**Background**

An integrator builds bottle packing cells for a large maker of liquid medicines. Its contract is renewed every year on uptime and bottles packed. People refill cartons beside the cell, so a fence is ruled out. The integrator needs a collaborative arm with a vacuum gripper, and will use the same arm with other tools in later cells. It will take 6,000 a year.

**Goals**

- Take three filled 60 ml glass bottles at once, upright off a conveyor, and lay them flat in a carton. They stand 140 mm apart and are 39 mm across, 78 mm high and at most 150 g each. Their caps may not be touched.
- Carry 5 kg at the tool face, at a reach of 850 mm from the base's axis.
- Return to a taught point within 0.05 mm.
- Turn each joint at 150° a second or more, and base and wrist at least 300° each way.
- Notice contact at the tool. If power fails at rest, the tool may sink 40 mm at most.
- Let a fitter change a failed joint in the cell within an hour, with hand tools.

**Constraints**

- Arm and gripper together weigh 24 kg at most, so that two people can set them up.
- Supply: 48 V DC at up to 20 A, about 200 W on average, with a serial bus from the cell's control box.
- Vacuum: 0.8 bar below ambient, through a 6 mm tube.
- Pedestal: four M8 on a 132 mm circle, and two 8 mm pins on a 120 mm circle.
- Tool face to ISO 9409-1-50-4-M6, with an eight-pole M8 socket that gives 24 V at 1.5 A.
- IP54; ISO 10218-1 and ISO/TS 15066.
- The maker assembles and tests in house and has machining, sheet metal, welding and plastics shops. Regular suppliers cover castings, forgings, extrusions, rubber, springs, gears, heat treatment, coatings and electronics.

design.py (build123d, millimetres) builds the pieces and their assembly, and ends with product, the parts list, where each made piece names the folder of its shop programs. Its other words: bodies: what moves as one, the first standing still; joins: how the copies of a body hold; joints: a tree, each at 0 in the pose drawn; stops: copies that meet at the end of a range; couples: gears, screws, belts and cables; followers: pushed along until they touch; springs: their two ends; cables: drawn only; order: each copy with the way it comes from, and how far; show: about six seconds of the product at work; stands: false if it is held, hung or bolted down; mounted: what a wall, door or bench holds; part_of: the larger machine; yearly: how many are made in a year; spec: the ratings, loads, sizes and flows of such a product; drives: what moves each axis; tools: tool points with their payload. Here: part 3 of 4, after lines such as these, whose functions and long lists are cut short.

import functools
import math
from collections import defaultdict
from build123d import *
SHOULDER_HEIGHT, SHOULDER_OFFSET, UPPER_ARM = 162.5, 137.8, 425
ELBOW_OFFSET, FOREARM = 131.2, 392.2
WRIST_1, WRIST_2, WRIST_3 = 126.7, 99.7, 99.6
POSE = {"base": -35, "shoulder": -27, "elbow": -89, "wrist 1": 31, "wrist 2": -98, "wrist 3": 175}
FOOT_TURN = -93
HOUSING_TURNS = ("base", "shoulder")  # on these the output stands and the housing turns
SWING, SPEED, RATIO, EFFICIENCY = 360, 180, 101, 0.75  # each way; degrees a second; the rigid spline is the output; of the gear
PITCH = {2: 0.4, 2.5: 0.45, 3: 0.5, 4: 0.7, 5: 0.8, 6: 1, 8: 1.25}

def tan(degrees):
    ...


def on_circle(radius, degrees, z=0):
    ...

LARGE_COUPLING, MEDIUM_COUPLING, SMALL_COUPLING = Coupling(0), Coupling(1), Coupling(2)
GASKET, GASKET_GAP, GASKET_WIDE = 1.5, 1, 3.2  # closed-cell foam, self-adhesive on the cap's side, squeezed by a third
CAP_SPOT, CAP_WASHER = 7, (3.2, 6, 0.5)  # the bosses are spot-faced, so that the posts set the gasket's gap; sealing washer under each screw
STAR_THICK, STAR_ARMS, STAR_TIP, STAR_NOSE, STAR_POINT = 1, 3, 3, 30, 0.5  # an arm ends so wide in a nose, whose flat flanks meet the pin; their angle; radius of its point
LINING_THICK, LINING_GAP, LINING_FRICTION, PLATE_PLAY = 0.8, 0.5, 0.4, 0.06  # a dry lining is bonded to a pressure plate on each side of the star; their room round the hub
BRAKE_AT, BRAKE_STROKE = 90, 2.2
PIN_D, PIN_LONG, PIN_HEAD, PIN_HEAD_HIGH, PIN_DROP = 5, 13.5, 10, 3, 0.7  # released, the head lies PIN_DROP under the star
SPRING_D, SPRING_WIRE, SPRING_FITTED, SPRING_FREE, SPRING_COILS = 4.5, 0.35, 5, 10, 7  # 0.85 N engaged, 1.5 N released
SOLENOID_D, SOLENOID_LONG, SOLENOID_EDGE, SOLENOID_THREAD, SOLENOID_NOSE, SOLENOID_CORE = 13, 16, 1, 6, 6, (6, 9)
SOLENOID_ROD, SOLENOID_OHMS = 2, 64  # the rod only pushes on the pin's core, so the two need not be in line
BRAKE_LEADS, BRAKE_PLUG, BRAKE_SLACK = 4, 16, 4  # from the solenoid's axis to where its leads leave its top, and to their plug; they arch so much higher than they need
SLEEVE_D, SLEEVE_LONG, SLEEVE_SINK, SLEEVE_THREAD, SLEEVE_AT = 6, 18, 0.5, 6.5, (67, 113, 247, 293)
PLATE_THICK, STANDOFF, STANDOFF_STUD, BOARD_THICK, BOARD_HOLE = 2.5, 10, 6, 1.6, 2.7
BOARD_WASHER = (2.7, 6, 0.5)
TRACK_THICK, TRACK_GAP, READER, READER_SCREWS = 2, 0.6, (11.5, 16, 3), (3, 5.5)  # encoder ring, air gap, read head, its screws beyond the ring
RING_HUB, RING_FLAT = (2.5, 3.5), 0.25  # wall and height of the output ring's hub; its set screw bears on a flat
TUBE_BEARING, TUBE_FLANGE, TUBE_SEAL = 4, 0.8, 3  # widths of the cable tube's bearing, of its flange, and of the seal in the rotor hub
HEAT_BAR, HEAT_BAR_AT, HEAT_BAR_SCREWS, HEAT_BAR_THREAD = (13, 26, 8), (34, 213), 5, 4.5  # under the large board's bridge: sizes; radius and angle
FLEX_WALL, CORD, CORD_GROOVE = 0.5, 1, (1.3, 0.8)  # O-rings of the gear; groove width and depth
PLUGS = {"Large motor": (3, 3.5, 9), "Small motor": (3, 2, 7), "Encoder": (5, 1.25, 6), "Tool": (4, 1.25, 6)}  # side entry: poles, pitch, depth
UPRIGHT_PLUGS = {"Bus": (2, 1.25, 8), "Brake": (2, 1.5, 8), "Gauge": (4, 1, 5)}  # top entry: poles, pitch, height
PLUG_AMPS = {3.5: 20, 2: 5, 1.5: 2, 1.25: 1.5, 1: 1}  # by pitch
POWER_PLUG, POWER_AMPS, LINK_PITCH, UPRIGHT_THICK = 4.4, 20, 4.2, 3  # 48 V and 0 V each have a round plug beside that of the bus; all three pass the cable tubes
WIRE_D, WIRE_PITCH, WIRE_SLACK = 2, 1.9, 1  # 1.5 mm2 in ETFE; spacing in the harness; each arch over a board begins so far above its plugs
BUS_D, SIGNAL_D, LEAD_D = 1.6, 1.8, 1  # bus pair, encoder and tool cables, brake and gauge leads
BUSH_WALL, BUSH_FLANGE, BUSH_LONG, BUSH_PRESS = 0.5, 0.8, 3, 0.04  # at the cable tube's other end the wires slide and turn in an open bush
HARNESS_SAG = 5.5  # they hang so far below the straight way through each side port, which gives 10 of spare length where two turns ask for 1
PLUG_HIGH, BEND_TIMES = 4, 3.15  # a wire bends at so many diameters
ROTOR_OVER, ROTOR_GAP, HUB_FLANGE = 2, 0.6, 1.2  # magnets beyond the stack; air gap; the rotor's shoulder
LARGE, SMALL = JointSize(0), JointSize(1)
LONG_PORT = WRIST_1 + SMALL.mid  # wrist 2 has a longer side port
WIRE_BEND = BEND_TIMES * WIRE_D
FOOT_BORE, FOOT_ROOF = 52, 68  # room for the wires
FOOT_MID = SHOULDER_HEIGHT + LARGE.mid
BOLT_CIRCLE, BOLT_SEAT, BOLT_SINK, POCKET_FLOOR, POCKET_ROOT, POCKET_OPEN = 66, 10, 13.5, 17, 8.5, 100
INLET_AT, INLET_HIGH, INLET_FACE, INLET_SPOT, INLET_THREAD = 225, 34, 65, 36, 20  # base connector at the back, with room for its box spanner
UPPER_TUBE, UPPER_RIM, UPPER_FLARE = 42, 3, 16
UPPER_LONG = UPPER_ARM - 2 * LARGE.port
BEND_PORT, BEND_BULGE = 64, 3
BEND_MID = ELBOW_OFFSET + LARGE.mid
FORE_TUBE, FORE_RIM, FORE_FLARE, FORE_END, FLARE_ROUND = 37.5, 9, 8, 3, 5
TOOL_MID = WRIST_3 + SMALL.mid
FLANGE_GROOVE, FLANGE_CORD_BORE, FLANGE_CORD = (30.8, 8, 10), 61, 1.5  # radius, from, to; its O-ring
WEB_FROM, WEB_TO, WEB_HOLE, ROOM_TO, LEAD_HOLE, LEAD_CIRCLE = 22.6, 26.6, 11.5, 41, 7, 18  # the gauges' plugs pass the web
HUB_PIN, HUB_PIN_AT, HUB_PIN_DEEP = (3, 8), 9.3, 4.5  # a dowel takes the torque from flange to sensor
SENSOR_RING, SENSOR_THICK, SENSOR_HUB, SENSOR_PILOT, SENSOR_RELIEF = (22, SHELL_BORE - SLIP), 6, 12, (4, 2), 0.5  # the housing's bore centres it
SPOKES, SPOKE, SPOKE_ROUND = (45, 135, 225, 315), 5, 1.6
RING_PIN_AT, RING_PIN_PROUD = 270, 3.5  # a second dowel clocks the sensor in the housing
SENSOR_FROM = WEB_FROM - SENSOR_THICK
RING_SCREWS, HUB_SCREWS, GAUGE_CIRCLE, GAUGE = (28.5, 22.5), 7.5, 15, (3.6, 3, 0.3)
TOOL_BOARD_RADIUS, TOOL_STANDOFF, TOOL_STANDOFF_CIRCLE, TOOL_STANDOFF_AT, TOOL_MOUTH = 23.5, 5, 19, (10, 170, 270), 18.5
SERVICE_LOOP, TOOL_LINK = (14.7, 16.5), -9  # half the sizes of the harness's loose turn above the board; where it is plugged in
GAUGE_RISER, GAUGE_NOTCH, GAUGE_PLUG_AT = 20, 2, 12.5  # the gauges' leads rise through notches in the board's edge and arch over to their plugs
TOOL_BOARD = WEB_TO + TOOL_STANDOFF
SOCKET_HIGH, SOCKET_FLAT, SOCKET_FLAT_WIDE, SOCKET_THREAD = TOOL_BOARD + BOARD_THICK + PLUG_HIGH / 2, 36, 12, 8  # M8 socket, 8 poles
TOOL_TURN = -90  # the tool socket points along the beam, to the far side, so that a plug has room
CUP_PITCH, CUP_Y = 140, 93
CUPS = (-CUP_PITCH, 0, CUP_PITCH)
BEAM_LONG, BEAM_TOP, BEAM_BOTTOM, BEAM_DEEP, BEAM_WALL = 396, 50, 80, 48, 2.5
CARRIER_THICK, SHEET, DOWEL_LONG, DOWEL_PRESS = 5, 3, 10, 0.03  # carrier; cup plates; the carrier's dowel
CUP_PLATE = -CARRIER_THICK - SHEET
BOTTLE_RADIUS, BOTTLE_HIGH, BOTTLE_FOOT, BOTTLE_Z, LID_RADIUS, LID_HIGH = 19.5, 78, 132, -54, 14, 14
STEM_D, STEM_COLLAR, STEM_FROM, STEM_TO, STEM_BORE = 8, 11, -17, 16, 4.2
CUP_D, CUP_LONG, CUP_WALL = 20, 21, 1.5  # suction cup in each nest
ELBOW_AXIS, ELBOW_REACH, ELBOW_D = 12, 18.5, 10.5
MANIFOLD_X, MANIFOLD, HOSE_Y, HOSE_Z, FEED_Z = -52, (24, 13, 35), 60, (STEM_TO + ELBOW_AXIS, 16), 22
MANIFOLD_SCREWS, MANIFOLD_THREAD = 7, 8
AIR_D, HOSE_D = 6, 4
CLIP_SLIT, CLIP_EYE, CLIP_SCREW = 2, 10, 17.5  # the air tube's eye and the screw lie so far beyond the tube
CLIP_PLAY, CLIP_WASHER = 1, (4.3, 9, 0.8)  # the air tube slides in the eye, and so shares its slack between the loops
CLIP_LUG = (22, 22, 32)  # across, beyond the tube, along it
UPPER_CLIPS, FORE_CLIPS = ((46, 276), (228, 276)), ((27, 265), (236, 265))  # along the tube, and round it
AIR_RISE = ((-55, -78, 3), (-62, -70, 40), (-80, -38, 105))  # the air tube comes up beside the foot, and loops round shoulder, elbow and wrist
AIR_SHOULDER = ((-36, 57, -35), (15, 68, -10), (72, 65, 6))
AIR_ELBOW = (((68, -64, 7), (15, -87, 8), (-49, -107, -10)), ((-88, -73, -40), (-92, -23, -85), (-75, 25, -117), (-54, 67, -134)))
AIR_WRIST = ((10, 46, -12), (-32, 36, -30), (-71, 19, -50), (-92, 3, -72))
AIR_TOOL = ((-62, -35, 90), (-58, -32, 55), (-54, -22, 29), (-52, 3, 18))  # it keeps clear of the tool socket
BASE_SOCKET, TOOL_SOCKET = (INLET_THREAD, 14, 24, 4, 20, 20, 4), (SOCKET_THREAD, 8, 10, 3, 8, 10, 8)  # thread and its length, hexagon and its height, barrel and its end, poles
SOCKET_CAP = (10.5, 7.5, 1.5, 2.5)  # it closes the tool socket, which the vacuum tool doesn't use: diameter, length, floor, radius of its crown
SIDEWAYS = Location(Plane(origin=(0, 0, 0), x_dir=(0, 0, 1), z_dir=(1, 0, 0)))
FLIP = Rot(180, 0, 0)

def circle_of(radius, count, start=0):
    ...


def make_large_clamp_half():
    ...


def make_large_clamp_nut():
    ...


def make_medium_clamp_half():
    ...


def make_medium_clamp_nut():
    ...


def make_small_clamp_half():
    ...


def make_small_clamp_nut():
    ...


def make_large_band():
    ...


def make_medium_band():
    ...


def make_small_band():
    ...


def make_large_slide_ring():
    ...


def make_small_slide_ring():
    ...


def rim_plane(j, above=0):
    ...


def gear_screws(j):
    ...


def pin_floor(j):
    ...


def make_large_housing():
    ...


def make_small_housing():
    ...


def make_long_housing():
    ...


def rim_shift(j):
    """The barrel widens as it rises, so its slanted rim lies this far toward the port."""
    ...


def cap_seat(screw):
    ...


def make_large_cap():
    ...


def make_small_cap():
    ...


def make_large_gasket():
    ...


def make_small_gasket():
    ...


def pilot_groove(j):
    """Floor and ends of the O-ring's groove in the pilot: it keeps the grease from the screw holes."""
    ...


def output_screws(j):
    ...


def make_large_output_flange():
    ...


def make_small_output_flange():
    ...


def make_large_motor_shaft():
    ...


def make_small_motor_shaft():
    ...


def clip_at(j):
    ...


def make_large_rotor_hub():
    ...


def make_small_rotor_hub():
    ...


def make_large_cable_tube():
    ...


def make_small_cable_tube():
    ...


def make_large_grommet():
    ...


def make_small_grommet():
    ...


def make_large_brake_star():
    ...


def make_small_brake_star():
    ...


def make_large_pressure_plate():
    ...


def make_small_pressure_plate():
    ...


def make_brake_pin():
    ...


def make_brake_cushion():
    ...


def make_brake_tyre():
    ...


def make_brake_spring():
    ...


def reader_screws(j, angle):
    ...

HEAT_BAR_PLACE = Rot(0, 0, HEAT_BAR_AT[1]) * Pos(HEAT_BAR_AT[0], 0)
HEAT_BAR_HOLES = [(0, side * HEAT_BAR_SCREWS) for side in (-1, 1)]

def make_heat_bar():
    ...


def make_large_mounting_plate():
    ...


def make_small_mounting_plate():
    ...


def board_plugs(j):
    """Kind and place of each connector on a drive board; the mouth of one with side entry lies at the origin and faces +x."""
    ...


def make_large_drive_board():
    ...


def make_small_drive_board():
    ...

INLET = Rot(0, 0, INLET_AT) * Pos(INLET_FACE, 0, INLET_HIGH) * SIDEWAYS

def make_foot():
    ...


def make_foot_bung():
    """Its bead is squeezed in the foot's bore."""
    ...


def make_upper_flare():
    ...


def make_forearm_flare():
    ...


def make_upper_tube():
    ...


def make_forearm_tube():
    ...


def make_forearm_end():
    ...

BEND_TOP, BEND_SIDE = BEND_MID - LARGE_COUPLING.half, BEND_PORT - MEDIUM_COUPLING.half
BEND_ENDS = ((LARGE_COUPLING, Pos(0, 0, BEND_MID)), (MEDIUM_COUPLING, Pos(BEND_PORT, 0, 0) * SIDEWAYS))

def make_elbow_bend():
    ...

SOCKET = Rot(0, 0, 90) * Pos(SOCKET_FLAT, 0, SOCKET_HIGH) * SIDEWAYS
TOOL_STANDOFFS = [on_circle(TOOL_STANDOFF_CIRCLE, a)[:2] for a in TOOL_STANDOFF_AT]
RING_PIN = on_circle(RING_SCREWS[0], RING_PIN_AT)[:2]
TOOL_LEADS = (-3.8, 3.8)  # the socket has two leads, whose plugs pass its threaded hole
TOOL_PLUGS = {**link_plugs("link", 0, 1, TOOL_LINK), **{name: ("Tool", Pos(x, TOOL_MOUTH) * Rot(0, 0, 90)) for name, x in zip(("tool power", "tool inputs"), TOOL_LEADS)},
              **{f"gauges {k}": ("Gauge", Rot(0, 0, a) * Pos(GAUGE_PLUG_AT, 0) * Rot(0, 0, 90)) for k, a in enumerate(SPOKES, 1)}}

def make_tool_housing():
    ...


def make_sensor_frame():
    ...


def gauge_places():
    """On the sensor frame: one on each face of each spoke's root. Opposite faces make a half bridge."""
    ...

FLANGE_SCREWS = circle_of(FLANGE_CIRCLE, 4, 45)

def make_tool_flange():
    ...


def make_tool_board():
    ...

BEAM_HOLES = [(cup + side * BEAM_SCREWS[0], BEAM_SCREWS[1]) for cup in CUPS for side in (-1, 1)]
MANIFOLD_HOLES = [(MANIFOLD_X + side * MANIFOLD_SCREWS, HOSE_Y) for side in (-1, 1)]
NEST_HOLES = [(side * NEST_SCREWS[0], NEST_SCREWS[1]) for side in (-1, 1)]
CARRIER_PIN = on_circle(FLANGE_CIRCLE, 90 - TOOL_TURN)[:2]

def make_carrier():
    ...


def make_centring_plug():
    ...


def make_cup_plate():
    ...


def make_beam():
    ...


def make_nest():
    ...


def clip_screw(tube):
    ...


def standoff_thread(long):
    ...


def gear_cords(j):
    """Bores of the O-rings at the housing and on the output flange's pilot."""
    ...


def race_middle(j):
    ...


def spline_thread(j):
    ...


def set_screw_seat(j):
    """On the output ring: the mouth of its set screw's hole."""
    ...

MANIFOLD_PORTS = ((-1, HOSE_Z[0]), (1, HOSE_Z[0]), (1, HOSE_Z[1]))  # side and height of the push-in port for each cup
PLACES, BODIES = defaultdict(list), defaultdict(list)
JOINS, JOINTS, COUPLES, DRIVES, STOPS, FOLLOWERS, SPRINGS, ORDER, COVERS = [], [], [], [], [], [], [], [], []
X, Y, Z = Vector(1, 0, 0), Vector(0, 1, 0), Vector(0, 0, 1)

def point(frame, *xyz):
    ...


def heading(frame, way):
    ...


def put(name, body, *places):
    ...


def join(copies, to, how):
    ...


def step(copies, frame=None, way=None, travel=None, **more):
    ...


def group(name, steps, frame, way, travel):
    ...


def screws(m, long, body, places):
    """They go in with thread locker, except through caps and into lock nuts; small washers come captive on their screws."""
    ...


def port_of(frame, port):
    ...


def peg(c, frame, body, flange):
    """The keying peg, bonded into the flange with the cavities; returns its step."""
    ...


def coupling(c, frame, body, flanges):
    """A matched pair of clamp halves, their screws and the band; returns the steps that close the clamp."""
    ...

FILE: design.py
def motor_and_gear(j, name, frame, out, case, link, housing):
    """Motor, bearings, gear and output flange in their housing; returns the steps, the rotor hub, the output flange and the cable tube."""
    size, rotor_body, at = j.name, f"{name} rotor", lambda z: frame * Pos(0, 0, z)
    stator, windings = put(f"{size} stator", case, at(j.stack_from)), put(f"{size} windings", case, at(j.stack_from))
    rear = put(f"{size} bearing outer", case, at(j.seat)) + put(f"{size} bearing inner", rotor_body, at(j.seat))
    front = put(f"{size} bearing outer", link, at(j.front)) + put(f"{size} bearing inner", rotor_body, at(j.front))
    seal, tube_seal = put(f"{size} shaft seal", case, at(j.seat - 1 - j.seal_wide)), put(f"{size} tube seal", rotor_body, at(j.shaft_end))
    shaft, hub = put(f"{size} motor shaft", rotor_body, frame), put(f"{size} rotor hub", rotor_body, frame)
    rotor = put(f"{size} rotor", rotor_body, at(j.stack_from - ROTOR_OVER))
    flexspline, wave = put(f"{size} flexspline", case, frame), put(f"{size} wave generator", rotor_body, frame)
    spline = put(f"{size} rigid spline", link, out)
    gear = put(f"{size} gear ring", case, frame) + flexspline + spline + wave
    seat_cord = put(f"{size} gear O-ring", case, at(j.seat - CORD_GROOVE[1] / 2))
    out_cord = put(f"{size} output O-ring", link, at(sum(pilot_groove(j)[1:]) / 2))
    gear_bolts = screws(j.m, j.gear_screw, case, [frame * Pos(x, y, j.ring_face) * FLIP for x, y in gear_screws(j)])
    flange, preload = put(f"{size} output flange", link, out), put(f"{size} preload spring", link, at(j.front - j.preload))
    tube = put(f"{size} cable tube", link, frame * Rot(0, 0, j.set_screw_at))
    out_bolts = screws(j.m, j.out_screw, link, [out * Pos(x, y, j.out_seat) * FLIP for x, y in output_screws(j)])
    join(stator + rear[:1], housing, "glue")  # the bearing is set in retaining compound, as warm aluminium would let a press fit go
    join(rotor, hub, "glue")
    join(wave, shaft, "glue")  # the flat drives it; the compound takes its thrust
    join(seal, housing, "press")
    join(tube_seal, hub, "press")
    join([rear[1], front[1]] + hub, shaft, "press")
    join(tube, flange, "glue")
    sense, driven = (-1, flexspline) if name in HOUSING_TURNS else (1, spline)
    JOINTS.append({"name": rotor_body, "type": "hinge", "on": case, "moves": rotor_body, "at": point(frame, 0, 0, j.seat), "axis": heading(frame, Z)})
    COUPLES.append({"follows": rotor_body, "drive": name, "ratio": sense * RATIO, "between": wave + driven, "unit": True})
    DRIVES.append({"joint": name, "by": stator + rotor, "rated": j.rated, "peak": j.peak, "speed": SPEED, "brake": True})
    above, below = (frame, Z, 2 * j.radius), (frame, -Z, 2 * j.radius)
    steps = [step(housing), step(stator + windings, *above), step(rear, *below), step(seal, *below), step(shaft, *below),
             *group(f"{name} magnets", [step(hub), step(rotor, *above)], *above), step(tube_seal, *above),
             step(seat_cord, *below), step(gear, *below), step(gear_bolts, *below), step(front, *below),
             *group(f"{name} output", [step(flange), step(out_cord, in_place="opened"), step(tube, *above), step(preload, *above)], frame, -Z, 3 * j.radius), step(out_bolts, *below)]
    return steps, hub, flange, tube


def brake(j, name, frame, case, hub):
    """Star, pin and solenoid; returns the steps inside the housing, and those on the mounting plate."""
    size, rotor_body, pin_body, plunger_body, at = j.name, f"{name} rotor", f"{name} brake pin", f"{name} plunger", lambda z: frame * Pos(0, 0, z)
    guide, coil = (frame * Pos(on_circle(radius, BRAKE_AT)) for radius in (j.brake_circle, j.solenoid_circle))
    star = put(f"{size} brake star", f"{name} brake star", at(j.star))
    above, clutch = (frame, Z, j.radius + 20), []
    for side, back in (("lower", at(j.star - j.clutch)), ("upper", at(j.star + STAR_THICK + j.clutch) * FLIP)):
        plate, lining = put(f"{size} pressure plate", rotor_body, back), put(f"{size} brake lining", rotor_body, back * Pos(0, 0, j.pressure_thick))
        join(lining, plate, "glue")
        clutch.append(group(f"{name} {side} plate", [step(plate), step(lining, back, Z, 10)], *above))
    friction = put(f"{size} friction spring", rotor_body, at(clip_at(j)) * FLIP)
    circlip, spring = put(f"{size} circlip", rotor_body, at(clip_at(j))), put("Brake spring", case, guide * Pos(0, 0, pin_floor(j)))
    pin, plunger = put("Brake pin", pin_body, guide * Pos(0, 0, j.star - PIN_DROP)), put("Solenoid plunger", plunger_body, coil * Pos(0, 0, j.star - PIN_DROP))
    cushion, tyre = (put(piece, pin_body, guide * Pos(0, 0, j.star - PIN_DROP)) for piece in ("Brake cushion", "Brake tyre"))
    solenoid, nut = put("Solenoid", case, coil * Pos(0, 0, j.plate + PLATE_THICK)), put("Thin nut M6", case, coil * Pos(0, 0, j.plate) * FLIP)
    join(circlip, hub, "snap")
    join(cushion, pin, "overmould")  # vulcanised onto core and tyre, whose bond faces are blasted and primed
    join(cushion, tyre, "overmould")
    JOINTS.append({"name": f"{name} brake slip", "type": "hinge", "on": rotor_body, "moves": f"{name} brake star", "at": point(frame, 0, 0, j.star), "axis": heading(frame, Z),
                   "holds_by": lining + star})  # the star holds the full load, and slips short of what the gear bears in an emergency stop
    for joint, body, place in ((f"{name} brake", plunger_body, coil), (pin_body, pin_body, guide)):
        JOINTS.append({"name": joint, "type": "slide", "on": case, "moves": body, "at": point(place, 0, 0, j.shelf), "axis": heading(frame, Z), "range": [0, BRAKE_STROKE]})
    STOPS.extend({"joint": f"{name} brake", "at": end, "between": plunger + solenoid} for end in (0, BRAKE_STROKE))
    FOLLOWERS.append({"joint": pin_body, "between": pin + plunger, "toward": 1})
    SPRINGS.append({"copy": spring[0], "from": [case, point(guide, 0, 0, pin_floor(j))], "to": [pin_body, point(guide, 0, 0, pin_floor(j) + SPRING_FITTED)]})
    in_housing = [step(spring, *above), *group(f"{name} pin", [step(pin), step(cushion, frame, Z, 10), step(tyre, frame, Z, 10)], *above),
                  *clutch[0], step(star, *above), *clutch[1], step(friction, *above), step(circlip, *above)]
    return in_housing, [step(solenoid + plunger, *above), step(nut, frame, -Z, j.radius)]


def heat_path(frame, body):
    """A bar and a gap pad take the bridge's 3 W to the plate, whose sleeves pass them to the housing; returns the steps."""
    place = frame * Pos(0, 0, LARGE.plate + PLATE_THICK) * HEAT_BAR_PLACE
    bar, pad = put("Heat bar", body, place), put("Gap pad", body, place * Pos(0, 0, HEAT_BAR[2]))
    join(pad, bar, "glue")
    return [step(bar, frame, Z, 20), step(screws(3, 6, body, [place * Pos(x, y, -PLATE_THICK) * FLIP for x, y in HEAT_BAR_HOLES]), frame, -Z, 20), step(pad, frame, Z, 20)]


def brake_and_encoders(j, name, frame, case, link, hub, tube):
    """The brake, both encoders and the plate that carries them, which centres itself on the cable tube; returns the steps."""
    size, at, plate_top = j.name, lambda z: frame * Pos(0, 0, z), j.plate + PLATE_THICK
    in_housing, solenoid = brake(j, name, frame, case, hub)
    ring = at(j.out_track) * Rot(0, 0, j.set_screw_at)
    motor_ring, out_ring = put(f"{size} motor encoder ring", f"{name} rotor", at(j.motor_track)), put(f"{size} output encoder ring", link, ring)
    set_screw = put("Set screw", link, ring * set_screw_seat(j) * Pos(0, 0, -RING_FLAT))
    sleeves = put("Plate sleeve", case, *[frame * Pos(on_circle(j.sleeve_circle, a, j.shelf - SLEEVE_SINK)) for a in SLEEVE_AT])
    plate = put(f"{size} mounting plate", case, at(j.plate))
    bearing = put(f"{size} tube bearing outer", case, at(plate_top)) + put(f"{size} tube bearing inner", link, at(plate_top))
    plate_bolts = screws(3, 25, case, [frame * Pos(on_circle(j.sleeve_circle, a, plate_top)) for a in SLEEVE_AT])
    low_head = put("Read head", case, at(j.plate) * Rot(0, 0, j.motor_reader_at) * Pos(j.track, 0) * FLIP)
    high_head = put("Read head", case, at(plate_top) * Rot(0, 0, j.out_reader_at) * Pos(j.track, 0))
    low_bolts = screws(2, 5, case, [at(j.plate - READER[2]) * Pos(p) * FLIP for p in reader_screws(j, j.motor_reader_at)])
    high_bolts = screws(2, 5, case, [at(plate_top + READER[2]) * Pos(p) for p in reader_screws(j, j.out_reader_at)])
    standoffs = put("Standoff 10", case, *[frame * Pos(on_circle(j.standoff_circle, a, plate_top)) for a in j.standoff_at])
    join(motor_ring, hub, "glue")
    join(bearing[:1], plate, "glue")
    join(bearing[1:] + out_ring, tube, "glue")  # retaining compound takes up their play
    above, below = (frame, Z, j.radius + 20), (frame, -Z, j.radius)
    on_plate = [step(plate), step(bearing, *above), step(low_head, *below), step(low_bolts, *below), step(high_head, *above), step(high_bolts, *above),
                *solenoid, *(heat_path(frame, case) if j is LARGE else []), step(standoffs, *above)]
    return [*in_housing, step(motor_ring, *above), step(sleeves, *above), *group(f"{name} plate", on_plate, *above), step(plate_bolts, *above), step(out_ring, *above), step(set_screw, ring, X, j.radius)]


def fitted_board(board, name, frame, body, plugs, holes):
    """A board with its connectors, screwed to its standoffs; returns the steps."""
    top = frame * Pos(0, 0, BOARD_THICK)
    sockets = [put(f"{kind} connector", body, top * place)[0] for kind, place in plugs.values()]
    join(sockets, board, "solder")
    washers, bolts = put("Washer M2.5", body, *[top * Pos(x, y) for x, y in holes]), screws(2.5, 5, body, [top * Pos(x, y, BOARD_WASHER[2]) for x, y in holes])
    return [*group(f"{name} board", [step(board), step(sockets, frame, Z, 10)], frame, Z, 60), step(washers, frame, Z, 40), step(bolts, frame, Z, 40)]


def module(j, name, piece, frame, out, case, link, port=None):
    """One joint, built aside as a group: case is the body of its housing, link that of its output. Returns housing and output flange."""
    housing = put(piece, case, frame)
    steps, hub, flange, tube = motor_and_gear(j, name, frame, out, case, link, housing)
    steps += brake_and_encoders(j, name, frame, case, link, hub, tube)
    board = put(f"{j.name} drive board", case, frame * Pos(0, 0, j.board))
    steps += fitted_board(board, name, frame * Pos(0, 0, j.board), case, board_plugs(j), [on_circle(j.standoff_circle, a)[:2] for a in j.standoff_at])
    for kind, body, mouth, seat in (("grommet", case, frame * Pos(0, 0, j.board + BOARD_THICK), board), ("cable bush", link, out * Pos(0, 0, j.out_floor) * FLIP, tube)):
        guide = put(f"{j.name} {kind}", body, mouth)
        join(guide, seat, "press")
        steps.append(step(guide, mouth, Z, 20))
    steps += [step(put(f"{j.name} slide ring", case, frame * Pos(0, 0, j.end)), frame, -Z, 20), peg(j.c, port_of(frame, port or j.port), case, housing)]
    ORDER.append({"group": f"{name} joint", "steps": steps})
    rim = frame * Pos(rim_shift(j), 0, rim_shift(j) * tan(j.slant)) * Location(rim_plane(j, GASKET_GAP - GASKET))
    seats = [frame * Pos(on_circle(j.cap_circle, s[0], cap_seat(s))) for s in j.cap_screws]
    bolts = [screws(3, s[1], case, [seat * Pos(0, 0, CAP_WASHER[2])])[0] for s, seat in zip(j.cap_screws, seats)]  # 0.25 N m, for the plastic posts
    lid, seal = put(f"{j.name} cap", case, frame), put(f"{j.name} gasket", case, rim)
    join(seal, lid, "glue")
    COVERS.extend([*group(f"{name} cap", [step(lid), step(seal, rim, -Z, 20)], frame, Z, 50), step(put("Sealing washer", case, *seats), frame, Z, 50), step(bolts, frame, Z, 50)])
    on, moves = (link, case) if name in HOUSING_TURNS else (case, link)
    JOINTS.insert(len(DRIVES) - 1, {"name": name, "type": "hinge", "on": on, "moves": moves, "at": point(frame, 0, 0, race_middle(j)), "axis": heading(frame, Z),
                                    "range": [-SWING - POSE[name], SWING - POSE[name]]})
    return housing, flange


def coupled(copies, c, frame, body, flanges, way):
    """Sets a link or a joint onto the coupling at frame, and clamps it."""
    ORDER.extend([step(copies, frame, way * Z, 30), *coupling(c, frame, body, flanges)])


def arm_tube(piece, frame, body, *ends):
    """A drawn tube with its two turned ends, each given as piece and place, bonded aside; returns the three."""
    tube, fittings = put(piece, body, frame), [put(end, body, place) for end, place in ends]
    join(sum(fittings, []), tube, "glue")
    ORDER.append({"group": piece.lower(), "steps": [step(tube), *[step(fitting, place, -Z, 30) for fitting, (_, place) in zip(fittings, ends)]]})
    return tube, *fittings

def tube_clips(piece, tube, frame, body, radius, places):
    for along, angle in places:
        at = frame * Pos(0, 0, along) * Rot(0, 0, angle)
        ring, head = put(piece, body, at), at * clip_screw(radius)
        join(ring, tube, "clamp")
        foot, washer = head * Pos(0, 0, -CLIP_LUG[0]) * FLIP, Pos(0, 0, CLIP_WASHER[2])
        COVERS.extend([step(ring, in_place="opened"), step(put("Washer M4", body, head), head, Z, 12), step(screws(4, 30, body, [head * washer]), head, Z, 35),
                       step(put("Washer M4", body, foot), foot, Z, 12), step(put("Lock nut M4", body, foot * washer), foot, Z, 12)])


def tool_flange(frame, body):
    """The tool flange with force sensor, board and socket, built aside; returns its housing and the flange."""
    at = lambda z: frame * Pos(0, 0, z)
    shell, flange, sensor = put("Tool housing", body, frame), put("Tool flange", body, frame), put("Sensor frame", body, at(SENSOR_FROM))
    gauges = put("Strain gauge", body, *[at(SENSOR_FROM) * place for place in gauge_places()])
    ring_pin = put("Dowel 3x8", body, at(WEB_FROM + RING_PIN_PROUD - HUB_PIN[1]) * Pos(RING_PIN))
    ring_bolts = screws(3, 10, body, [at(SENSOR_FROM) * Pos(x, y) * FLIP for x, y in circle_of(RING_SCREWS[0], 8, RING_SCREWS[1])])
    hub_bolts = screws(3, 10, body, [at(WEB_FROM - SENSOR_RELIEF) * Pos(x, y) for x, y in circle_of(HUB_SCREWS, 6)])
    cord, dowel = put("Flange O-ring", body, at(sum(FLANGE_GROOVE[1:]) / 2)), put("Dowel 3x8", body, at(SENSOR_FROM - HUB_PIN[1] / 2) * Pos(0, HUB_PIN_AT))
    standoffs, socket = put("Standoff 5", body, *[at(WEB_TO) * Pos(x, y) for x, y in TOOL_STANDOFFS]), put("Tool socket", body, frame * SOCKET)
    join(gauges, sensor, "glue")
    join(ring_pin, sensor, "press")
    above, below = (frame, Z, 50), (frame, -Z, 40)
    ORDER.append({"group": "tool flange", "steps": [
        step(shell), *group("force sensor", [step(sensor), step(ring_pin, *above), *[step([gauge], frame * place, Z, 2) for gauge, place in zip(gauges, gauge_places())]], *below), step(ring_bolts, *below),
        *group("sealed flange", [step(flange), step(cord, in_place="opened"), step(dowel, *above)], *below), step(hub_bolts, *above), step(standoffs, *above),
        step(socket, frame, Y, 20), step(put("Socket cap", body, frame * SOCKET * Pos(0, 0, TOOL_SOCKET[5])), frame, Y, 20),
        *fitted_board(put("Tool board", body, at(TOOL_BOARD)), "tool", at(TOOL_BOARD), body, TOOL_PLUGS, TOOL_STANDOFFS), peg(SMALL_COUPLING, at(TOOL_MID), body, shell)]})
    return shell, flange


def vacuum_tool(frame, body):
    """Carrier, beam and three suction cups in their nests, each with its bottle; returns the steps."""
    at = lambda x, y, z: frame * Pos(x, y, z)
    behind, ahead = (frame, Z, 60), (frame, -Z, 60)
    carrier, beam, manifold = put("Carrier", body, at(0, 0, -CARRIER_THICK)), put("Beam", body, frame), put("Manifold", body, at(MANIFOLD_X, HOSE_Y, 0))
    dowel, inserts = put("Dowel 6x10", body, at(*CARRIER_PIN, -CARRIER_THICK)), put("Insert M4", body, *[at(x, y, 0) * FLIP for x, y in BEAM_HOLES])
    plug = put("Centring plug", body, frame)
    join(dowel + plug, carrier, "press")
    join(inserts, beam, "press")  # knurled inserts, set in with heat
    steps = [step(carrier), step(dowel + plug + manifold, *behind), step(screws(4, 12, body, [at(x, y, -CARRIER_THICK) * FLIP for x, y in MANIFOLD_HOLES]), *ahead),
             *group("beam", [step(beam), step(inserts, *ahead)], *behind)]
    bottles = []
    for k, x in enumerate(CUPS, 1):
        plate, stem = put("Cup plate", body, at(x, CUP_Y, CUP_PLATE)), put("Stem", body, at(x, CUP_Y, 0))
        nut, nest = put("Thin nut M8", body, at(x, CUP_Y, -CARRIER_THICK)), put("Nest", body, at(x, CUP_Y, CUP_PLATE) * Rot(0, 180, 0))
        cup = put("Cup fitting", body, at(x, CUP_Y, STEM_FROM)) + put("Suction cup", body, at(x, CUP_Y, STEM_FROM))
        elbow = put("Air elbow", body, at(x, CUP_Y, STEM_TO) * Rot(0, 0, -90))
        nest_bolts = put("Tapping screw", body, *[at(x + u, CUP_Y + v, -CARRIER_THICK) for u, v in NEST_HOLES])
        steps += group(f"cup {k}", [step(plate), step(stem, *ahead), step(nut, *behind), step(cup, *ahead), step(nest, *ahead), step(nest_bolts, *behind), step(elbow, *behind)], frame, Y, 40)
        upright = at(x, BOTTLE_FOOT, BOTTLE_Z) * Rot(90, 0, 0)
        bottle, lid = put("Bottle", body, upright), put("Bottle lid", body, upright * Pos(0, 0, BOTTLE_HIGH))
        join(lid, bottle, "crimp")
        bottles += group(f"bottle {k}", [step(bottle), step(lid, upright, Z, 20)], *ahead)
    steps.append(step(screws(4, 16, body, [at(x, y, CUP_PLATE) * FLIP for x, y in BEAM_HOLES]), *ahead))
    return [*group("vacuum tool", steps, *ahead), step(screws(6, 12, body, [at(x, y, -CARRIER_THICK) * FLIP for x, y in FLANGE_SCREWS]), *ahead), *bottles]


# Frames from the foot to the tool: each joint has one for its housing and one for its output
FOOT = Rot(0, 0, FOOT_TURN)
BASE_OUT = FOOT * Pos(0, 0, SHOULDER_HEIGHT)
BASE = BASE_OUT * Rot(0, 0, POSE["base"])
SHOULDER_OUT = port_of(BASE, SHOULDER_OFFSET)
SHOULDER = SHOULDER_OUT * Rot(0, 0, POSE["shoulder"])
UPPER = port_of(SHOULDER, LARGE.port)
ELBOW = SHOULDER * Pos(UPPER_ARM, 0, 0) * Rot(0, 0, 180)
ELBOW_OUT = ELBOW * Rot(0, 0, 180 + POSE["elbow"])
BEND = ELBOW_OUT * Pos(0, 0, -ELBOW_OFFSET)
FORE = port_of(BEND, BEND_PORT)
FIRST = BEND * Pos(FOREARM, 0, 0) * Rot(0, 180, 0)
FIRST_OUT = FIRST * Rot(0, 0, POSE["wrist 1"])
SECOND = FIRST_OUT * Pos(0, 0, -WRIST_1) * SIDEWAYS
SECOND_OUT = SECOND * Rot(0, 0, POSE["wrist 2"])
THIRD = SECOND_OUT * Pos(0, 0, -WRIST_2) * SIDEWAYS
THIRD_OUT = THIRD * Rot(0, 0, POSE["wrist 3"])
TOOL = THIRD_OUT * Pos(0, 0, -WRIST_3)
GRIPPER = TOOL * Rot(0, 0, TOOL_TURN)
MODULES = ((LARGE, BASE, "shoulder link"), (LARGE, SHOULDER, "upper arm"), (LARGE, ELBOW, "upper arm"),
           (SMALL, FIRST, "forearm"), (SMALL, SECOND, "wrist 1 link"), (SMALL, THIRD, "wrist 2 link"))


def lay_out():
    """Builds the arm from the foot out; returns the foot, which is bolted to the cell's pedestal."""
    large, small = LARGE_COUPLING, SMALL_COUPLING
    foot = put("Foot", "foot", FOOT)
    bung, bolts = put("Foot bung", "foot", FOOT), put("Foot bolt", "foot", *[FOOT * Pos(x, y, BOLT_SEAT) for x, y in circle_of(BOLT_CIRCLE, 4)])
    join(bung, foot, "press")
    ORDER.extend([step(foot), step(put("Base socket", "foot", FOOT * INLET), FOOT * INLET, Z, 30), step(bung, FOOT, -Z, 20), step(bolts, FOOT, Z, 90),
                  peg(large, FOOT * Pos(0, 0, FOOT_MID), "foot", foot)])
    base, flange = module(LARGE, "base", "Large housing", BASE, BASE_OUT, "shoulder link", "foot")
    coupled(["@base joint"], large, FOOT * Pos(0, 0, FOOT_MID), "foot", foot + flange, 1)
    shoulder, flange = module(LARGE, "shoulder", "Large housing", SHOULDER, SHOULDER_OUT, "upper arm", "shoulder link")
    coupled(["@shoulder joint"], large, port_of(BASE, LARGE.port), "shoulder link", base + flange, 1)
    upper, near, far = arm_tube("Upper tube", UPPER, "upper arm", ("Upper flare", UPPER), ("Upper flare", port_of(ELBOW, LARGE.port)))
    coupled(["@upper tube"], large, UPPER, "upper arm", shoulder + near, 1)
    elbow, flange = module(LARGE, "elbow", "Large housing", ELBOW, ELBOW_OUT, "upper arm", "forearm")
    coupled(["@elbow joint"], large, port_of(ELBOW, LARGE.port), "upper arm", far + elbow, -1)
    bend = put("Elbow bend", "forearm", BEND)
    ORDER.append({"group": "elbow bend", "steps": [step(bend), *[peg(c, BEND * end, "forearm", bend) for c, end in BEND_ENDS]]})
    coupled(["@elbow bend"], large, BEND * Pos(0, 0, BEND_MID), "forearm", flange + bend, -1)
    fore, near, far = arm_tube("Forearm tube", FORE, "forearm", ("Forearm flare", FORE), ("Forearm end", port_of(FIRST, SMALL.port)))
    coupled(["@forearm tube"], MEDIUM_COUPLING, FORE, "forearm", bend + near, 1)
    first, first_flange = module(SMALL, "wrist 1", "Small housing", FIRST, FIRST_OUT, "forearm", "wrist 1 link")
    coupled(["@wrist 1 joint"], small, port_of(FIRST, SMALL.port), "forearm", far + first, -1)
    second, second_flange = module(SMALL, "wrist 2", "Long housing", SECOND, SECOND_OUT, "wrist 1 link", "wrist 2 link", LONG_PORT)
    coupled(["@wrist 2 joint"], small, port_of(SECOND, LONG_PORT), "wrist 1 link", first_flange + second, -1)
    third, third_flange = module(SMALL, "wrist 3", "Small housing", THIRD, THIRD_OUT, "wrist 2 link", "tool")
    coupled(["@wrist 3 joint"], small, port_of(THIRD, SMALL.port), "wrist 2 link", second_flange + third, -1)
    shell, _ = tool_flange(TOOL, "tool")
    coupled(["@tool flange"], small, TOOL * Pos(0, 0, TOOL_MID), "tool", third_flange + shell, -1)
    tube_clips("Upper clip", upper, UPPER, "upper arm", UPPER_TUBE, UPPER_CLIPS)
    tube_clips("Forearm clip", fore, FORE, "forearm", FORE_TUBE, FORE_CLIPS)
    ORDER.extend(COVERS + vacuum_tool(GRIPPER, "tool"))
    return foot


MOUNTED = lay_out()


# ---------------------------------------------------------------- wires and air tubes


def run(body, frame, corners, radius):
    """Points and headings of a wire that is laid from corner to corner, bent at that radius."""
    at = [Vector(corner) for corner in corners]
    ways = [(b - a).normalized() for a, b in zip(at, at[1:])]
    stations = [(at[0], ways[0])]
    for corner, before, after in zip(at[1:], ways, ways[1:]):
        half = math.radians(before.get_angle(after)) / 2
        if half < 0.001:
            continue
        middle = corner + (after - before).normalized() * radius * (1 / math.cos(half) - 1)
        stations += [(corner - before * radius * math.tan(half), before), (middle, (before + after).normalized()), (corner + after * radius * math.tan(half), after)]
    stations.append((at[-1], ways[-1]))
    stations = [s for s, before in zip(stations[:-1], [None] + stations) if not before or min((s[0] - before[0]).length, (s[0] - at[-1]).length) > 0.7] + stations[-1:]
    return [[body, point(frame, *p), heading(frame, way)] for p, way in stations]


def plug_level(j):
    return j.board + BOARD_THICK + PLUG_HIGH / 2


def arch(j, start, side):
    """From the plugs over a half circle, which begins a little above them, to the place where the wires go down."""
    plug = j.board + BOARD_THICK + UPRIGHT_PLUGS["Bus"][2]
    top = plug + WIRE_SLACK + WIRE_BEND
    return [(start, side * LINK_PITCH, plug), (start, side * LINK_PITCH, top), (start + 2 * WIRE_BEND, side * WIRE_PITCH, top)]


def down_the_tube(j, frame, body, out, link, side=1):
    """From the drive board through the cable tube. The grommet keeps twist and pull from the plugs; below it the wires are free, and draw on the slack in the next link."""
    return [(body, frame, [*arch(j, -2 * WIRE_BEND, 1), (0, WIRE_PITCH, j.board - 1)], WIRE_BEND),
            (link, out, [(0, side * WIRE_PITCH, j.out_floor + z) for z in (0, -BUSH_FLANGE)], 0)]


def out_of_the_port(j, frame, body, port=None):
    """The wires lie flat in the gap behind the plate's tab, which keeps twist from the plugs, and then hang loose in the port."""
    port_way = [(j.riser, -HARNESS_SAG), (j.port - 3, 0), ((port or j.port) - 1, 0)]
    return [(body, frame, [*arch(j, j.riser - 2 * WIRE_BEND, -1), *[(x, -WIRE_PITCH, z) for x, z in port_way]], WIRE_BEND)]


def service_loop(side):
    """One loose turn, 100 long, above the tool board: the tool flange is plugged in and unplugged while it is held 50 off the wrist."""
    plug, mouth = TOOL_BOARD + BOARD_THICK + UPRIGHT_PLUGS["Bus"][2], WRIST_3 + SMALL.out_floor - BUSH_FLANGE
    low, high, start, end = mouth - WIRE_BEND, plug + WIRE_BEND, side * WIRE_PITCH, TOOL_LINK + side * LINK_PITCH
    x, y = (half - start for half in SERVICE_LOOP)
    return run("tool", TOOL, [(0, start, mouth), (0, start, low), (x, start, low), (x, y, low), (-x, y, high), (-x, end, high), (0, end, high), (0, end, plug)], WIRE_BEND)[1:]


def backward(stretches):
    return [(body, frame, corners[::-1], radius) for body, frame, corners, radius in stretches[::-1]]


def harness(*stretches, end=lambda side: []):
    """48 V, bus pair and 0 V side by side, made up and tested with their plugs on. A stretch has the corners of the 48 V wire; 0 V is its mirror image."""
    return [{"d": d, "finish": finish, "through": [station for body, frame, corners, radius in sum(stretches, []) for station in run(body, frame, [(x, side * y, z) for x, y, z in corners], radius)] + end(side)}
            for side, d, finish in ((1, WIRE_D, "red plastic"), (0, BUS_D, "white plastic"), (-1, WIRE_D, "black plastic"))]


def joint_leads(j, frame, body):
    """Three motor phases, both encoders' cables and the solenoid's two leads."""
    def rising(angle, start, level, y, d, finish):
        corners = [(start, y, level), (j.riser, y, level), (j.riser, y, plug_level(j)), (j.mouth, y, plug_level(j))]
        return {"d": d, "finish": finish, "through": run(body, frame * Rot(0, 0, angle), corners, BEND_TIMES * d)}

    pitch, coil, head = PLUGS[f"{j.name} motor"][1], j.stator - j.stator_rim, j.track + 2 * READER_SCREWS[0]
    leads = [rising(j.motor_at, math.sqrt(coil**2 - y**2), j.shelf + j.lead / 2 + 0.7, y, j.lead, f"{colour} plastic") for y, colour in ((-pitch, "yellow"), (0, "green"), (pitch, "blue"))]
    leads.append(rising(j.motor_reader_at, head, j.plate - READER[2] / 2, 0, SIGNAL_D, "grey plastic"))
    leads.append(rising(j.out_reader_at, head, j.plate + PLATE_THICK + READER[2] / 2, 0, SIGNAL_D, "grey plastic"))
    _, poles, high = UPRIGHT_PLUGS["Brake"]
    plug, bend = j.board + BOARD_THICK + high, BEND_TIMES * LEAD_D
    loop = [(BRAKE_LEADS, j.plate + PLATE_THICK + SOLENOID_LONG), (BRAKE_LEADS, plug + bend + BRAKE_SLACK), (BRAKE_PLUG, plug + bend + BRAKE_SLACK), (BRAKE_PLUG, plug)]
    for y, colour in ((-poles / 2, "red"), (poles / 2, "black")):
        leads.append({"d": LEAD_D, "finish": f"{colour} plastic", "through": run(body, frame * Rot(0, 0, BRAKE_AT), [(j.solenoid_circle - x, y, z) for x, z in loop], bend)})
    return leads


def tool_leads():
    """A lead from the gauges of each spoke, and two from the socket."""
    spoke, plug, bend = WEB_FROM - SENSOR_RELIEF + LEAD_D / 2, TOOL_BOARD + BOARD_THICK + UPRIGHT_PLUGS["Gauge"][2], BEND_TIMES * LEAD_D
    corners = [(GAUGE_CIRCLE + GAUGE[0] / 2, spoke), (GAUGE_RISER, spoke), (GAUGE_RISER, plug + bend + WIRE_SLACK), (GAUGE_PLUG_AT, plug + bend + WIRE_SLACK), (GAUGE_PLUG_AT, plug)]
    leads = [(LEAD_D, run("tool", TOOL * Rot(0, 0, a), [(x, 0, z) for x, z in corners], bend)) for a in SPOKES]
    for x in TOOL_LEADS:
        near, back = math.copysign(SIGNAL_D / 2 + 0.1, x), SOCKET_FLAT - TOOL_SOCKET[1]
        leads.append((SIGNAL_D, run("tool", TOOL, [(u, v, SOCKET_HIGH) for u, v in ((x, TOOL_MOUTH), (x, TOOL_MOUTH + 2), (near, back - 2), (near, back))], BEND_TIMES * SIGNAL_D)))
    return [{"d": d, "finish": "grey plastic", "through": through} for d, through in leads]


def wiring():
    base, shoulder, elbow, first, second, third = MODULES
    inlet = [("foot", FOOT * Rot(0, 0, INLET_AT), [(x, -WIRE_PITCH, z) for x, z in ((INLET_FACE - BASE_SOCKET[1], INLET_HIGH), (0, INLET_HIGH), (0, FOOT_ROOF))], 30)]
    # Shoulder and elbow face each other, so the harness takes half a turn along the upper tube
    half_turn = [("upper arm", UPPER * Pos(0, 0, UPPER_LONG * k / 4) * Rot(0, 0, 45 * k), [(0, WIRE_PITCH, z) for z in (-2, 2)], 0) for k in (1, 2, 3)]
    bend = [("forearm", BEND, [(x, -WIRE_PITCH, z) for x, z in ((0, BEND_TOP), (0, 0), (BEND_PORT, 0))], 45)]
    return [*harness(inlet, backward(down_the_tube(*base, BASE_OUT, "foot"))),
            *harness(out_of_the_port(*base), backward(down_the_tube(*shoulder, SHOULDER_OUT, "shoulder link"))),
            *harness(out_of_the_port(*shoulder), half_turn, backward(out_of_the_port(*elbow))),
            *harness(down_the_tube(*elbow, ELBOW_OUT, "forearm", -1), bend, backward(out_of_the_port(*first))),
            *harness(down_the_tube(*first, FIRST_OUT, "wrist 1 link"), backward(out_of_the_port(*second, LONG_PORT))),
            *harness(down_the_tube(*second, SECOND_OUT, "wrist 2 link"), backward(out_of_the_port(*third))),
            *harness(down_the_tube(*third, THIRD_OUT, "tool"), end=service_loop),
            *[lead for joint in MODULES for lead in joint_leads(*joint)], *tool_leads()]


def air_tubes():
    """The vacuum line along the arm, with a loop over elbow and wrist, and a hose from the manifold to each cup."""
    def loose(body, frame, points):
        return [[body, point(frame, *p), None] for p in points]

    def eyes(body, frame, radius, clips):
        return [[body, point(frame, *on_circle(radius + CLIP_EYE, angle, along + z)), heading(frame, Z)] for along, angle in clips for z in (0, CLIP_LUG[2])]

    line = [*loose("foot", Pos(), AIR_RISE), *loose("upper arm", SHOULDER, AIR_SHOULDER), *eyes("upper arm", UPPER, UPPER_TUBE, UPPER_CLIPS),
            *loose("upper arm", ELBOW, AIR_ELBOW[0]), *loose("forearm", ELBOW, AIR_ELBOW[1]), *eyes("forearm", FORE, FORE_TUBE, FORE_CLIPS),
            *loose("forearm", FIRST, AIR_WRIST), *loose("tool", GRIPPER, AIR_TOOL), *run("tool", GRIPPER, [(MANIFOLD_X, y, FEED_Z) for y in (BEAM_TOP - 20, HOSE_Y - 3)], 0)]
    for before, station, after in zip(line[:1] + line, line, line[1:]):
        station[2] = station[2] or [round(v, 3) for v in (Vector(after[1]) - Vector(before[1])).normalized()]
    hoses = []
    for x, (side, z) in zip(CUPS, MANIFOLD_PORTS):
        corners = [(x, CUP_Y - ELBOW_REACH + 5, HOSE_Z[0]), (x, HOSE_Y, HOSE_Z[0]), (MANIFOLD_X + side * 5, HOSE_Y, z)]
        if z != HOSE_Z[0]:  # it dives under the middle cup's hose
            corners[2:2] = [(x - 40, HOSE_Y, HOSE_Z[0]), (x - 100, HOSE_Y, z)]
        hoses.append(run("tool", GRIPPER, corners, BEND_TIMES * HOSE_D))
    return [{"d": d, "finish": finish, "through": through} for d, finish, through in [(AIR_D, "#2f6fd0 plastic", line), *[(HOSE_D, "#2f6fd0 plastic", hose) for hose in hoses]]]


# ---------------------------------------------------------------- the parts list

GREY, BLUE, YELLOW = "#5d5e63 paint", "#7fb0d4 plastic", "#e2d22e plastic"


def made(names, material, finish):
    return {name: {"folder": name.lower().replace(" ", "_"), "material": material, "finish": finish} for name in names}


def both(*pieces):
    return [f"{j.name} {piece}" for piece in pieces for j in (LARGE, SMALL)]


def bought(name, material, finish, grams, *threads):
    return {"bought": name, "material": material, "finish": finish, "grams": grams, **({"threads": list(threads)} if threads else {})}


def thread(male, d, start, end, x=0, y=0, pitch=None):
    return {"male": male, "d": d, "pitch": pitch or PITCH[d], "from": [x, y, start], "to": [x, y, end]}


def bought_for(j):
    """What is bought for one size of joint."""
    size, k = j.name, (LARGE, SMALL).index(j)
    motor = f"frameless torque motor {2 * j.stator:g} x {j.stack}, bore {2 * j.rotor_bore:g}, 48 V, {j.torque} N m at {j.amps} A, {2.8 * j.torque:.1f} N m peak"
    gear = f"hollow strain wave reducer, hat type, size {j.size}, {RATIO - 1}:1, {j.gear_average} N m on average, {j.gear_peak} N m peak, {j.gear_shock} N m momentary, with crossed roller bearing"
    disc = "ball bearing disc spring {} x {} x {}, free height {}".format
    tube_bearing = f"flanged ball bearing {j.tube_bearing}-2Z, {2 * j.tube:g} x {2 * j.tube_bearing_seat:g} x {TUBE_BEARING}"
    lining = f"dry friction ring {2 * (j.star_seat + LINING_GAP):g} x {2 * j.star_root} x {LINING_THICK}, organic, resin-bonded, friction {LINING_FRICTION}"
    bush = f"slit flanged plastic bush {2 * (j.tube_bore - BUSH_WALL):g} x {2 * j.tube_bore:g} x {BUSH_LONG}"
    mouth = set_screw_seat(j).position
    set_screw = {"male": False, "d": 2, "pitch": PITCH[2], "from": list(mouth), "to": [j.tube_seat, 0, mouth.Z]}
    tapped_holes = [thread(False, j.m, j.out_face, j.out_face + spline_thread(j), x, y) for x, y in output_screws(j)]
    return {
        f"{size} stator": bought(motor, "steel", "dark grey steel", (202, 40)[k]),
        f"{size} windings": bought(motor, "copper", "copper", (169, 43)[k]),
        f"{size} rotor": bought(motor, "steel", "nickel", (142, 32)[k]),
        f"{size} gear ring": bought(gear, "steel", "steel", (660, 220)[k]),
        f"{size} flexspline": bought(gear, "steel", "steel", (105, 38)[k]),
        f"{size} rigid spline": bought(gear, "steel", "blackened steel", (510, 175)[k], *tapped_holes),
        f"{size} wave generator": bought(gear, "steel", "steel", (175, 34)[k]),
        f"{size} gear O-ring": {"bought": f"ORING {gear_cords(j)[0]}x{CORD}"},
        f"{size} output O-ring": {"bought": f"ORING {gear_cords(j)[1]}x{CORD}"},
        f"{size} bearing inner": {"bought": f"BEARING {j.bearing}"},
        f"{size} bearing outer": {"bought": f"BEARING {j.bearing}"},
        f"{size} shaft seal": bought(f"rotary shaft seal {2 * j.collar} x {2 * j.seal} x {j.seal_wide}, NBR", "rubber NBR", "black rubber", (4, 2)[k]),
        f"{size} preload spring": bought(disc(*j.preload_spring), "spring steel", "blackened steel", (2.8, 0.9)[k]),
        f"{size} friction spring": bought(disc(*j.friction_spring), "spring steel", "blackened steel", (4.5, 1.3)[k]),
        f"{size} circlip": bought(f"external circlip DIN 471 {2 * j.star_seat:g} x {j.clip_thick}", "spring steel", "blackened steel", (3.3, 1.3)[k]),
        f"{size} motor encoder ring": bought(f"magnetic encoder ring {2 * j.track:g} x {2 * j.track_seat:g}, incremental", "steel", "blackened steel", (18, 5.5)[k]),
        f"{size} output encoder ring": bought(f"magnetic encoder ring {2 * j.track:g} x {2 * j.tube_seat:g}, absolute, 19 bit, with hub", "steel", "blackened steel", (29, 11)[k], set_screw),
        f"{size} tube bearing inner": bought(tube_bearing, "steel", "steel", (1.9, 0.9)[k]),
        f"{size} tube bearing outer": bought(tube_bearing, "steel", "steel", (2.5, 1.3)[k]),
        f"{size} tube seal": bought(f"lip sealing ring G {2 * j.tube:g} x {2 * j.hub_seat:g} x {TUBE_SEAL}, NBR", "rubber NBR", "black rubber", (1.1, 0.5)[k]),
        f"{size} brake lining": bought(lining, "phenolic laminate", "#5a4632 plastic", (0.8, 0.4)[k]),
        f"{size} cable bush": bought(bush, "acetal (POM)", "white plastic", (0.2, 0.1)[k]),
    }


def standoff(long):
    name = f"male-female hexagon standoff M2.5 x {long} + {STANDOFF_STUD}, 5 across flats, brass"
    return bought(name, "brass", "brass", round(0.16 * long, 1), thread(True, 2.5, 0, -STANDOFF_STUD), thread(False, 2.5, long, long - standoff_thread(long)))


# Its 1000 ampere-turns on a 6 mm core give 2.9 N across the open gap (1.7 N hot), against the spring's 0.85 N. The drive first backs the star off the pin.
SOLENOID = f"tubular push solenoid {SOLENOID_D} x {SOLENOID_LONG}, {SOLENOID_OHMS} ohm, 48 V (36 W) for 0.1 s and then 1.5 W holding, 2.9 N, stroke {BRAKE_STROKE}"
CUP = f"bellows suction cup {CUP_D} mm, 1.5 folds, NBR, M5 male, 11 N"
CLAMPS = [f"{c.name} clamp {side}" for c in (LARGE_COUPLING, MEDIUM_COUPLING, SMALL_COUPLING) for side in ("half", "nut")]
PIECES = {
    **made(["Large housing", "Small housing", "Long housing", "Elbow bend"], "aluminium A356", GREY),
    **made(["Foot", "Upper tube", "Upper flare", "Forearm tube", "Forearm flare", "Forearm end", "Tool housing", *both("cable tube"), "Heat bar", "Carrier", "Centring plug"], "aluminium 6061-T6", "aluminium"),
    **made([*CLAMPS, *both("output flange"), "Sensor frame", "Tool flange"], "aluminium 7075-T6", "aluminium"),
    **made([*both("mounting plate"), "Cup plate"], "aluminium 5052-H32", "aluminium"),
    **made([*both("motor shaft", "rotor hub"), "Brake pin", "Brake tyre"], "alloy steel 42CrMo4", "blackened steel"),
    **made(both("pressure plate"), "steel DC01", "zinc steel"),
    **made(both("brake star"), "spring steel", "blackened steel"),
    **made(["Brake spring"], "spring steel", "steel"),
    **made(["Stem"], "brass C360", "nickel"),
    **made([*both("band", "grommet"), "Medium band", "Brake cushion", "Foot bung", "Upper clip", "Forearm clip"], "rubber NBR", "black rubber"),
    **made(both("gasket"), "foam", "black rubber"),
    **made(both("slide ring"), "acetal (POM)", "light grey plastic"),
    **made(both("cap"), "PC-ABS", BLUE),
    **made(["Beam", "Nest"], "ABS", YELLOW),
    **made([*both("drive board"), "Tool board"], "FR4", "green plastic"),
    **bought_for(LARGE), **bought_for(SMALL),
    **{f"{kind} connector": bought(f"keyed wire-to-board connector, side entry, {poles} poles at {pitch} mm, {PLUG_AMPS[pitch]} A, socket with plug", "PA6", "white plastic", round(poles * pitch / 10, 1))
       for kind, (poles, pitch, _) in PLUGS.items()},
    **{f"{kind} connector": bought(f"keyed wire-to-board connector, top entry, {poles} poles at {pitch} mm, {PLUG_AMPS[pitch]} A, socket with plug", "PA6", "white plastic", 0.2)
       for kind, (poles, pitch, _) in UPRIGHT_PLUGS.items()},
    **{f"{kind} connector": bought(f"single-pole 2 mm round connector for 1.5 mm2, insulated, {POWER_AMPS} A, {contact} on the board", "PA6", f"{colour} plastic", 0.4)
       for kind, contact, colour in (("Plus", "pin", "red"), ("Minus", "socket", "black"))},
    "Gap pad": bought("thermal gap pad, self-adhesive, 3 W/mK, insulating", "silicone", "grey rubber", 2),
    "Solenoid": bought(SOLENOID, "steel", "zinc steel", 13, thread(True, SOLENOID_THREAD, 0, -SOLENOID_NOSE)),
    "Solenoid plunger": bought(SOLENOID, "steel", "steel", 2.4),
    "Read head": bought("off-axis magnetic encoder read head, 3.3 V, SPI", "FR4", "green plastic", 1),
    "Plate sleeve": bought(f"aluminium round spacer M3 x {SLEEVE_LONG}, plain, outside {SLEEVE_D}", "aluminium", "aluminium", 1),
    "Standoff 10": standoff(STANDOFF),
    "Standoff 5": standoff(TOOL_STANDOFF),
    "Base socket": bought("circular panel socket M20, 4 poles, 48 V 20 A, IP67", "brass", "nickel", 55, thread(True, INLET_THREAD, 0, -BASE_SOCKET[1], pitch=1.5)),
    "Tool socket": bought("circular panel socket M8, 8 poles, 30 V 1.5 A, IP67", "brass", "nickel", 6,
                          thread(True, SOCKET_THREAD, 0, -TOOL_SOCKET[1], pitch=1), thread(True, SOCKET_THREAD, TOOL_SOCKET[3], TOOL_SOCKET[5], pitch=1)),
    "Socket cap": bought("screw cap for circular socket M8, IP67", "brass", "nickel", 2.5, thread(False, SOCKET_THREAD, 0, SOCKET_CAP[2] - SOCKET_CAP[1], pitch=1)),
    "Strain gauge": bought("foil strain gauge, 1.5 mm grid, 1 kilohm", "PET", "orange plastic", 0.01),
    "Flange O-ring": {"bought": f"ORING {FLANGE_CORD_BORE}x{FLANGE_CORD}"},
    "Manifold": bought("push-in distributor block, 6 mm to 3 x 4 mm, with two brass M4 inserts", "PA6", "black plastic", 14, *[thread(False, 4, 0, MANIFOLD_THREAD, side * MANIFOLD_SCREWS) for side in (-1, 1)]),
    "Air elbow": bought("push-in swivel elbow M5 for 4 mm tube", "PA6", "white plastic", 4, thread(True, 5, 0, -4)),
    "Cup fitting": bought(CUP, "brass", "nickel", 2.2, thread(True, 5, 0, 4.5)),
    "Suction cup": bought(CUP, "rubber NBR", "black rubber", 1.2),
    "Bottle": {**bought("amber glass bottle 60 ml", "glass", "#47200a glass", 70), "prop": True},
    "Bottle lid": {**bought("roll-on aluminium cap 28", "aluminium", "gold", 2), "prop": True},
    **{name: {"bought": f"ISO2338 {name.split()[1]}"} for name in PLACES if name.startswith("Dowel")},
    "Foot bolt": {**bought("socket head cap screw M8, class 8.8, length to suit the pedestal", "steel", "zinc steel", 15, thread(True, 8, 0, -BOLT_SEAT)), "hosted": True},
    "Set screw": {"bought": "ISO4026 M2x2.5"},
    "Sealing washer": bought("plastic sealing washer M3, {} x {} x {}, nylon".format(*CAP_WASHER), "PA6", "white plastic", 0.01),
    "Washer M2.5": {"bought": "ISO7089 M2.5"},
    "Washer M4": {"bought": "ISO7089 M4"},
    "Insert M4": {"bought": "INSERT M4x8"},
    "Tapping screw": {"bought": "TAPPING 2.9x9.5"},
    "Lock nut M4": {"bought": "ISO10511 M4"},
    "Thin nut M6": {"bought": "ISO4035 M6"},
    "Thin nut M8": {"bought": "ISO4035 M8x1"},
    **{name: {"bought": f"ISO4762 {name.split()[1]}"} for name in PLACES if name.startswith("Screw")},
}
for name in both("preload spring", "friction spring", "cable bush"):
    PIECES[name]["flexible"] = True
for _, long, _ in LARGE.cap_screws + SMALL.cap_screws:
    PIECES[f"Screw M3x{long}"]["finish"] = "zinc steel"


if __name__ == "__main__":
    assembly = Compound(children=[
        *[place * make_foot() for place in PLACES["Foot"]],  # Foot
        *[place * make_foot_bung() for place in PLACES["Foot bung"]],  # Foot bung
        *[place * make_large_housing() for place in PLACES["Large housing"]],  # Large housing
        *[place * make_small_housing() for place in PLACES["Small housing"]],  # Small housing
        *[place * make_long_housing() for place in PLACES["Long housing"]],  # Long housing
        *[place * make_upper_tube() for place in PLACES["Upper tube"]],  # Upper tube
        *[place * make_upper_flare() for place in PLACES["Upper flare"]],  # Upper flare
        *[place * make_elbow_bend() for place in PLACES["Elbow bend"]],  # Elbow bend
        *[place * make_forearm_tube() for place in PLACES["Forearm tube"]],  # Forearm tube
        *[place * make_forearm_flare() for place in PLACES["Forearm flare"]],  # Forearm flare
        *[place * make_forearm_end() for place in PLACES["Forearm end"]],  # Forearm end
        *[place * make_large_clamp_half() for place in PLACES["Large clamp half"]],  # Large clamp half
        *[place * make_medium_clamp_half() for place in PLACES["Medium clamp half"]],  # Medium clamp half
        *[place * make_small_clamp_half() for place in PLACES["Small clamp half"]],  # Small clamp half
        *[place * make_large_clamp_nut() for place in PLACES["Large clamp nut"]],  # Large clamp nut
        *[place * make_medium_clamp_nut() for place in PLACES["Medium clamp nut"]],  # Medium clamp nut
        *[place * make_small_clamp_nut() for place in PLACES["Small clamp nut"]],  # Small clamp nut
        *[place * make_large_band() for place in PLACES["Large band"]],  # Large band
        *[place * make_medium_band() for place in PLACES["Medium band"]],  # Medium band
        *[place * make_small_band() for place in PLACES["Small band"]],  # Small band
        *[place * make_large_slide_ring() for place in PLACES["Large slide ring"]],  # Large slide ring
        *[place * make_small_slide_ring() for place in PLACES["Small slide ring"]],  # Small slide ring
        *[place * make_large_cap() for place in PLACES["Large cap"]],  # Large cap

        *[place * make_small_cap() for place in PLACES["Small cap"]],  # Small cap
        *[place * make_large_gasket() for place in PLACES["Large gasket"]],  # Large gasket
        *[place * make_small_gasket() for place in PLACES["Small gasket"]],  # Small gasket
        *[place * make_large_output_flange() for place in PLACES["Large output flange"]],  # Large output flange
        *[place * make_small_output_flange() for place in PLACES["Small output flange"]],  # Small output flange
        *[place * make_large_motor_shaft() for place in PLACES["Large motor shaft"]],  # Large motor shaft
        *[place * make_small_motor_shaft() for place in PLACES["Small motor shaft"]],  # Small motor shaft
        *[place * make_large_rotor_hub() for place in PLACES["Large rotor hub"]],  # Large rotor hub
        *[place * make_small_rotor_hub() for place in PLACES["Small rotor hub"]],  # Small rotor hub
        *[place * make_large_cable_tube() for place in PLACES["Large cable tube"]],  # Large cable tube
        *[place * make_small_cable_tube() for place in PLACES["Small cable tube"]],  # Small cable tube
        *[place * make_large_grommet() for place in PLACES["Large grommet"]],  # Large grommet
        *[place * make_small_grommet() for place in PLACES["Small grommet"]],  # Small grommet
        *[place * make_large_brake_star() for place in PLACES["Large brake star"]],  # Large brake star
        *[place * make_small_brake_star() for place in PLACES["Small brake star"]],  # Small brake star
        *[place * make_large_pressure_plate() for place in PLACES["Large pressure plate"]],  # Large pressure plate
        *[place * make_small_pressure_plate() for place in PLACES["Small pressure plate"]],  # Small pressure plate
        *[place * make_large_mounting_plate() for place in PLACES["Large mounting plate"]],  # Large mounting plate
        *[place * make_small_mounting_plate() for place in PLACES["Small mounting plate"]],  # Small mounting plate
        *[place * make_heat_bar() for place in PLACES["Heat bar"]],  # Heat bar
        *[place * make_large_drive_board() for place in PLACES["Large drive board"]],  # Large drive board
        *[place * make_small_drive_board() for place in PLACES["Small drive board"]],  # Small drive board
        *[place * make_brake_pin() for place in PLACES["Brake pin"]],  # Brake pin
        *[place * make_brake_cushion() for place in PLACES["Brake cushion"]],  # Brake cushion
        *[place * make_brake_tyre() for place in PLACES["Brake tyre"]],  # Brake tyre
        *[place * make_brake_spring() for place in PLACES["Brake spring"]],  # Brake spring
        *[place * make_tool_housing() for place in PLACES["Tool housing"]],  # Tool housing
        *[place * make_sensor_frame() for place in PLACES["Sensor frame"]],  # Sensor frame
        *[place * make_tool_flange() for place in PLACES["Tool flange"]],  # Tool flange
        *[place * make_tool_board() for place in PLACES["Tool board"]],  # Tool board
        *[place * make_carrier() for place in PLACES["Carrier"]],  # Carrier
        *[place * make_centring_plug() for place in PLACES["Centring plug"]],  # Centring plug
        *[place * make_beam() for place in PLACES["Beam"]],  # Beam
        *[place * make_cup_plate() for place in PLACES["Cup plate"]],  # Cup plate
        *[place * make_nest() for place in PLACES["Nest"]],  # Nest
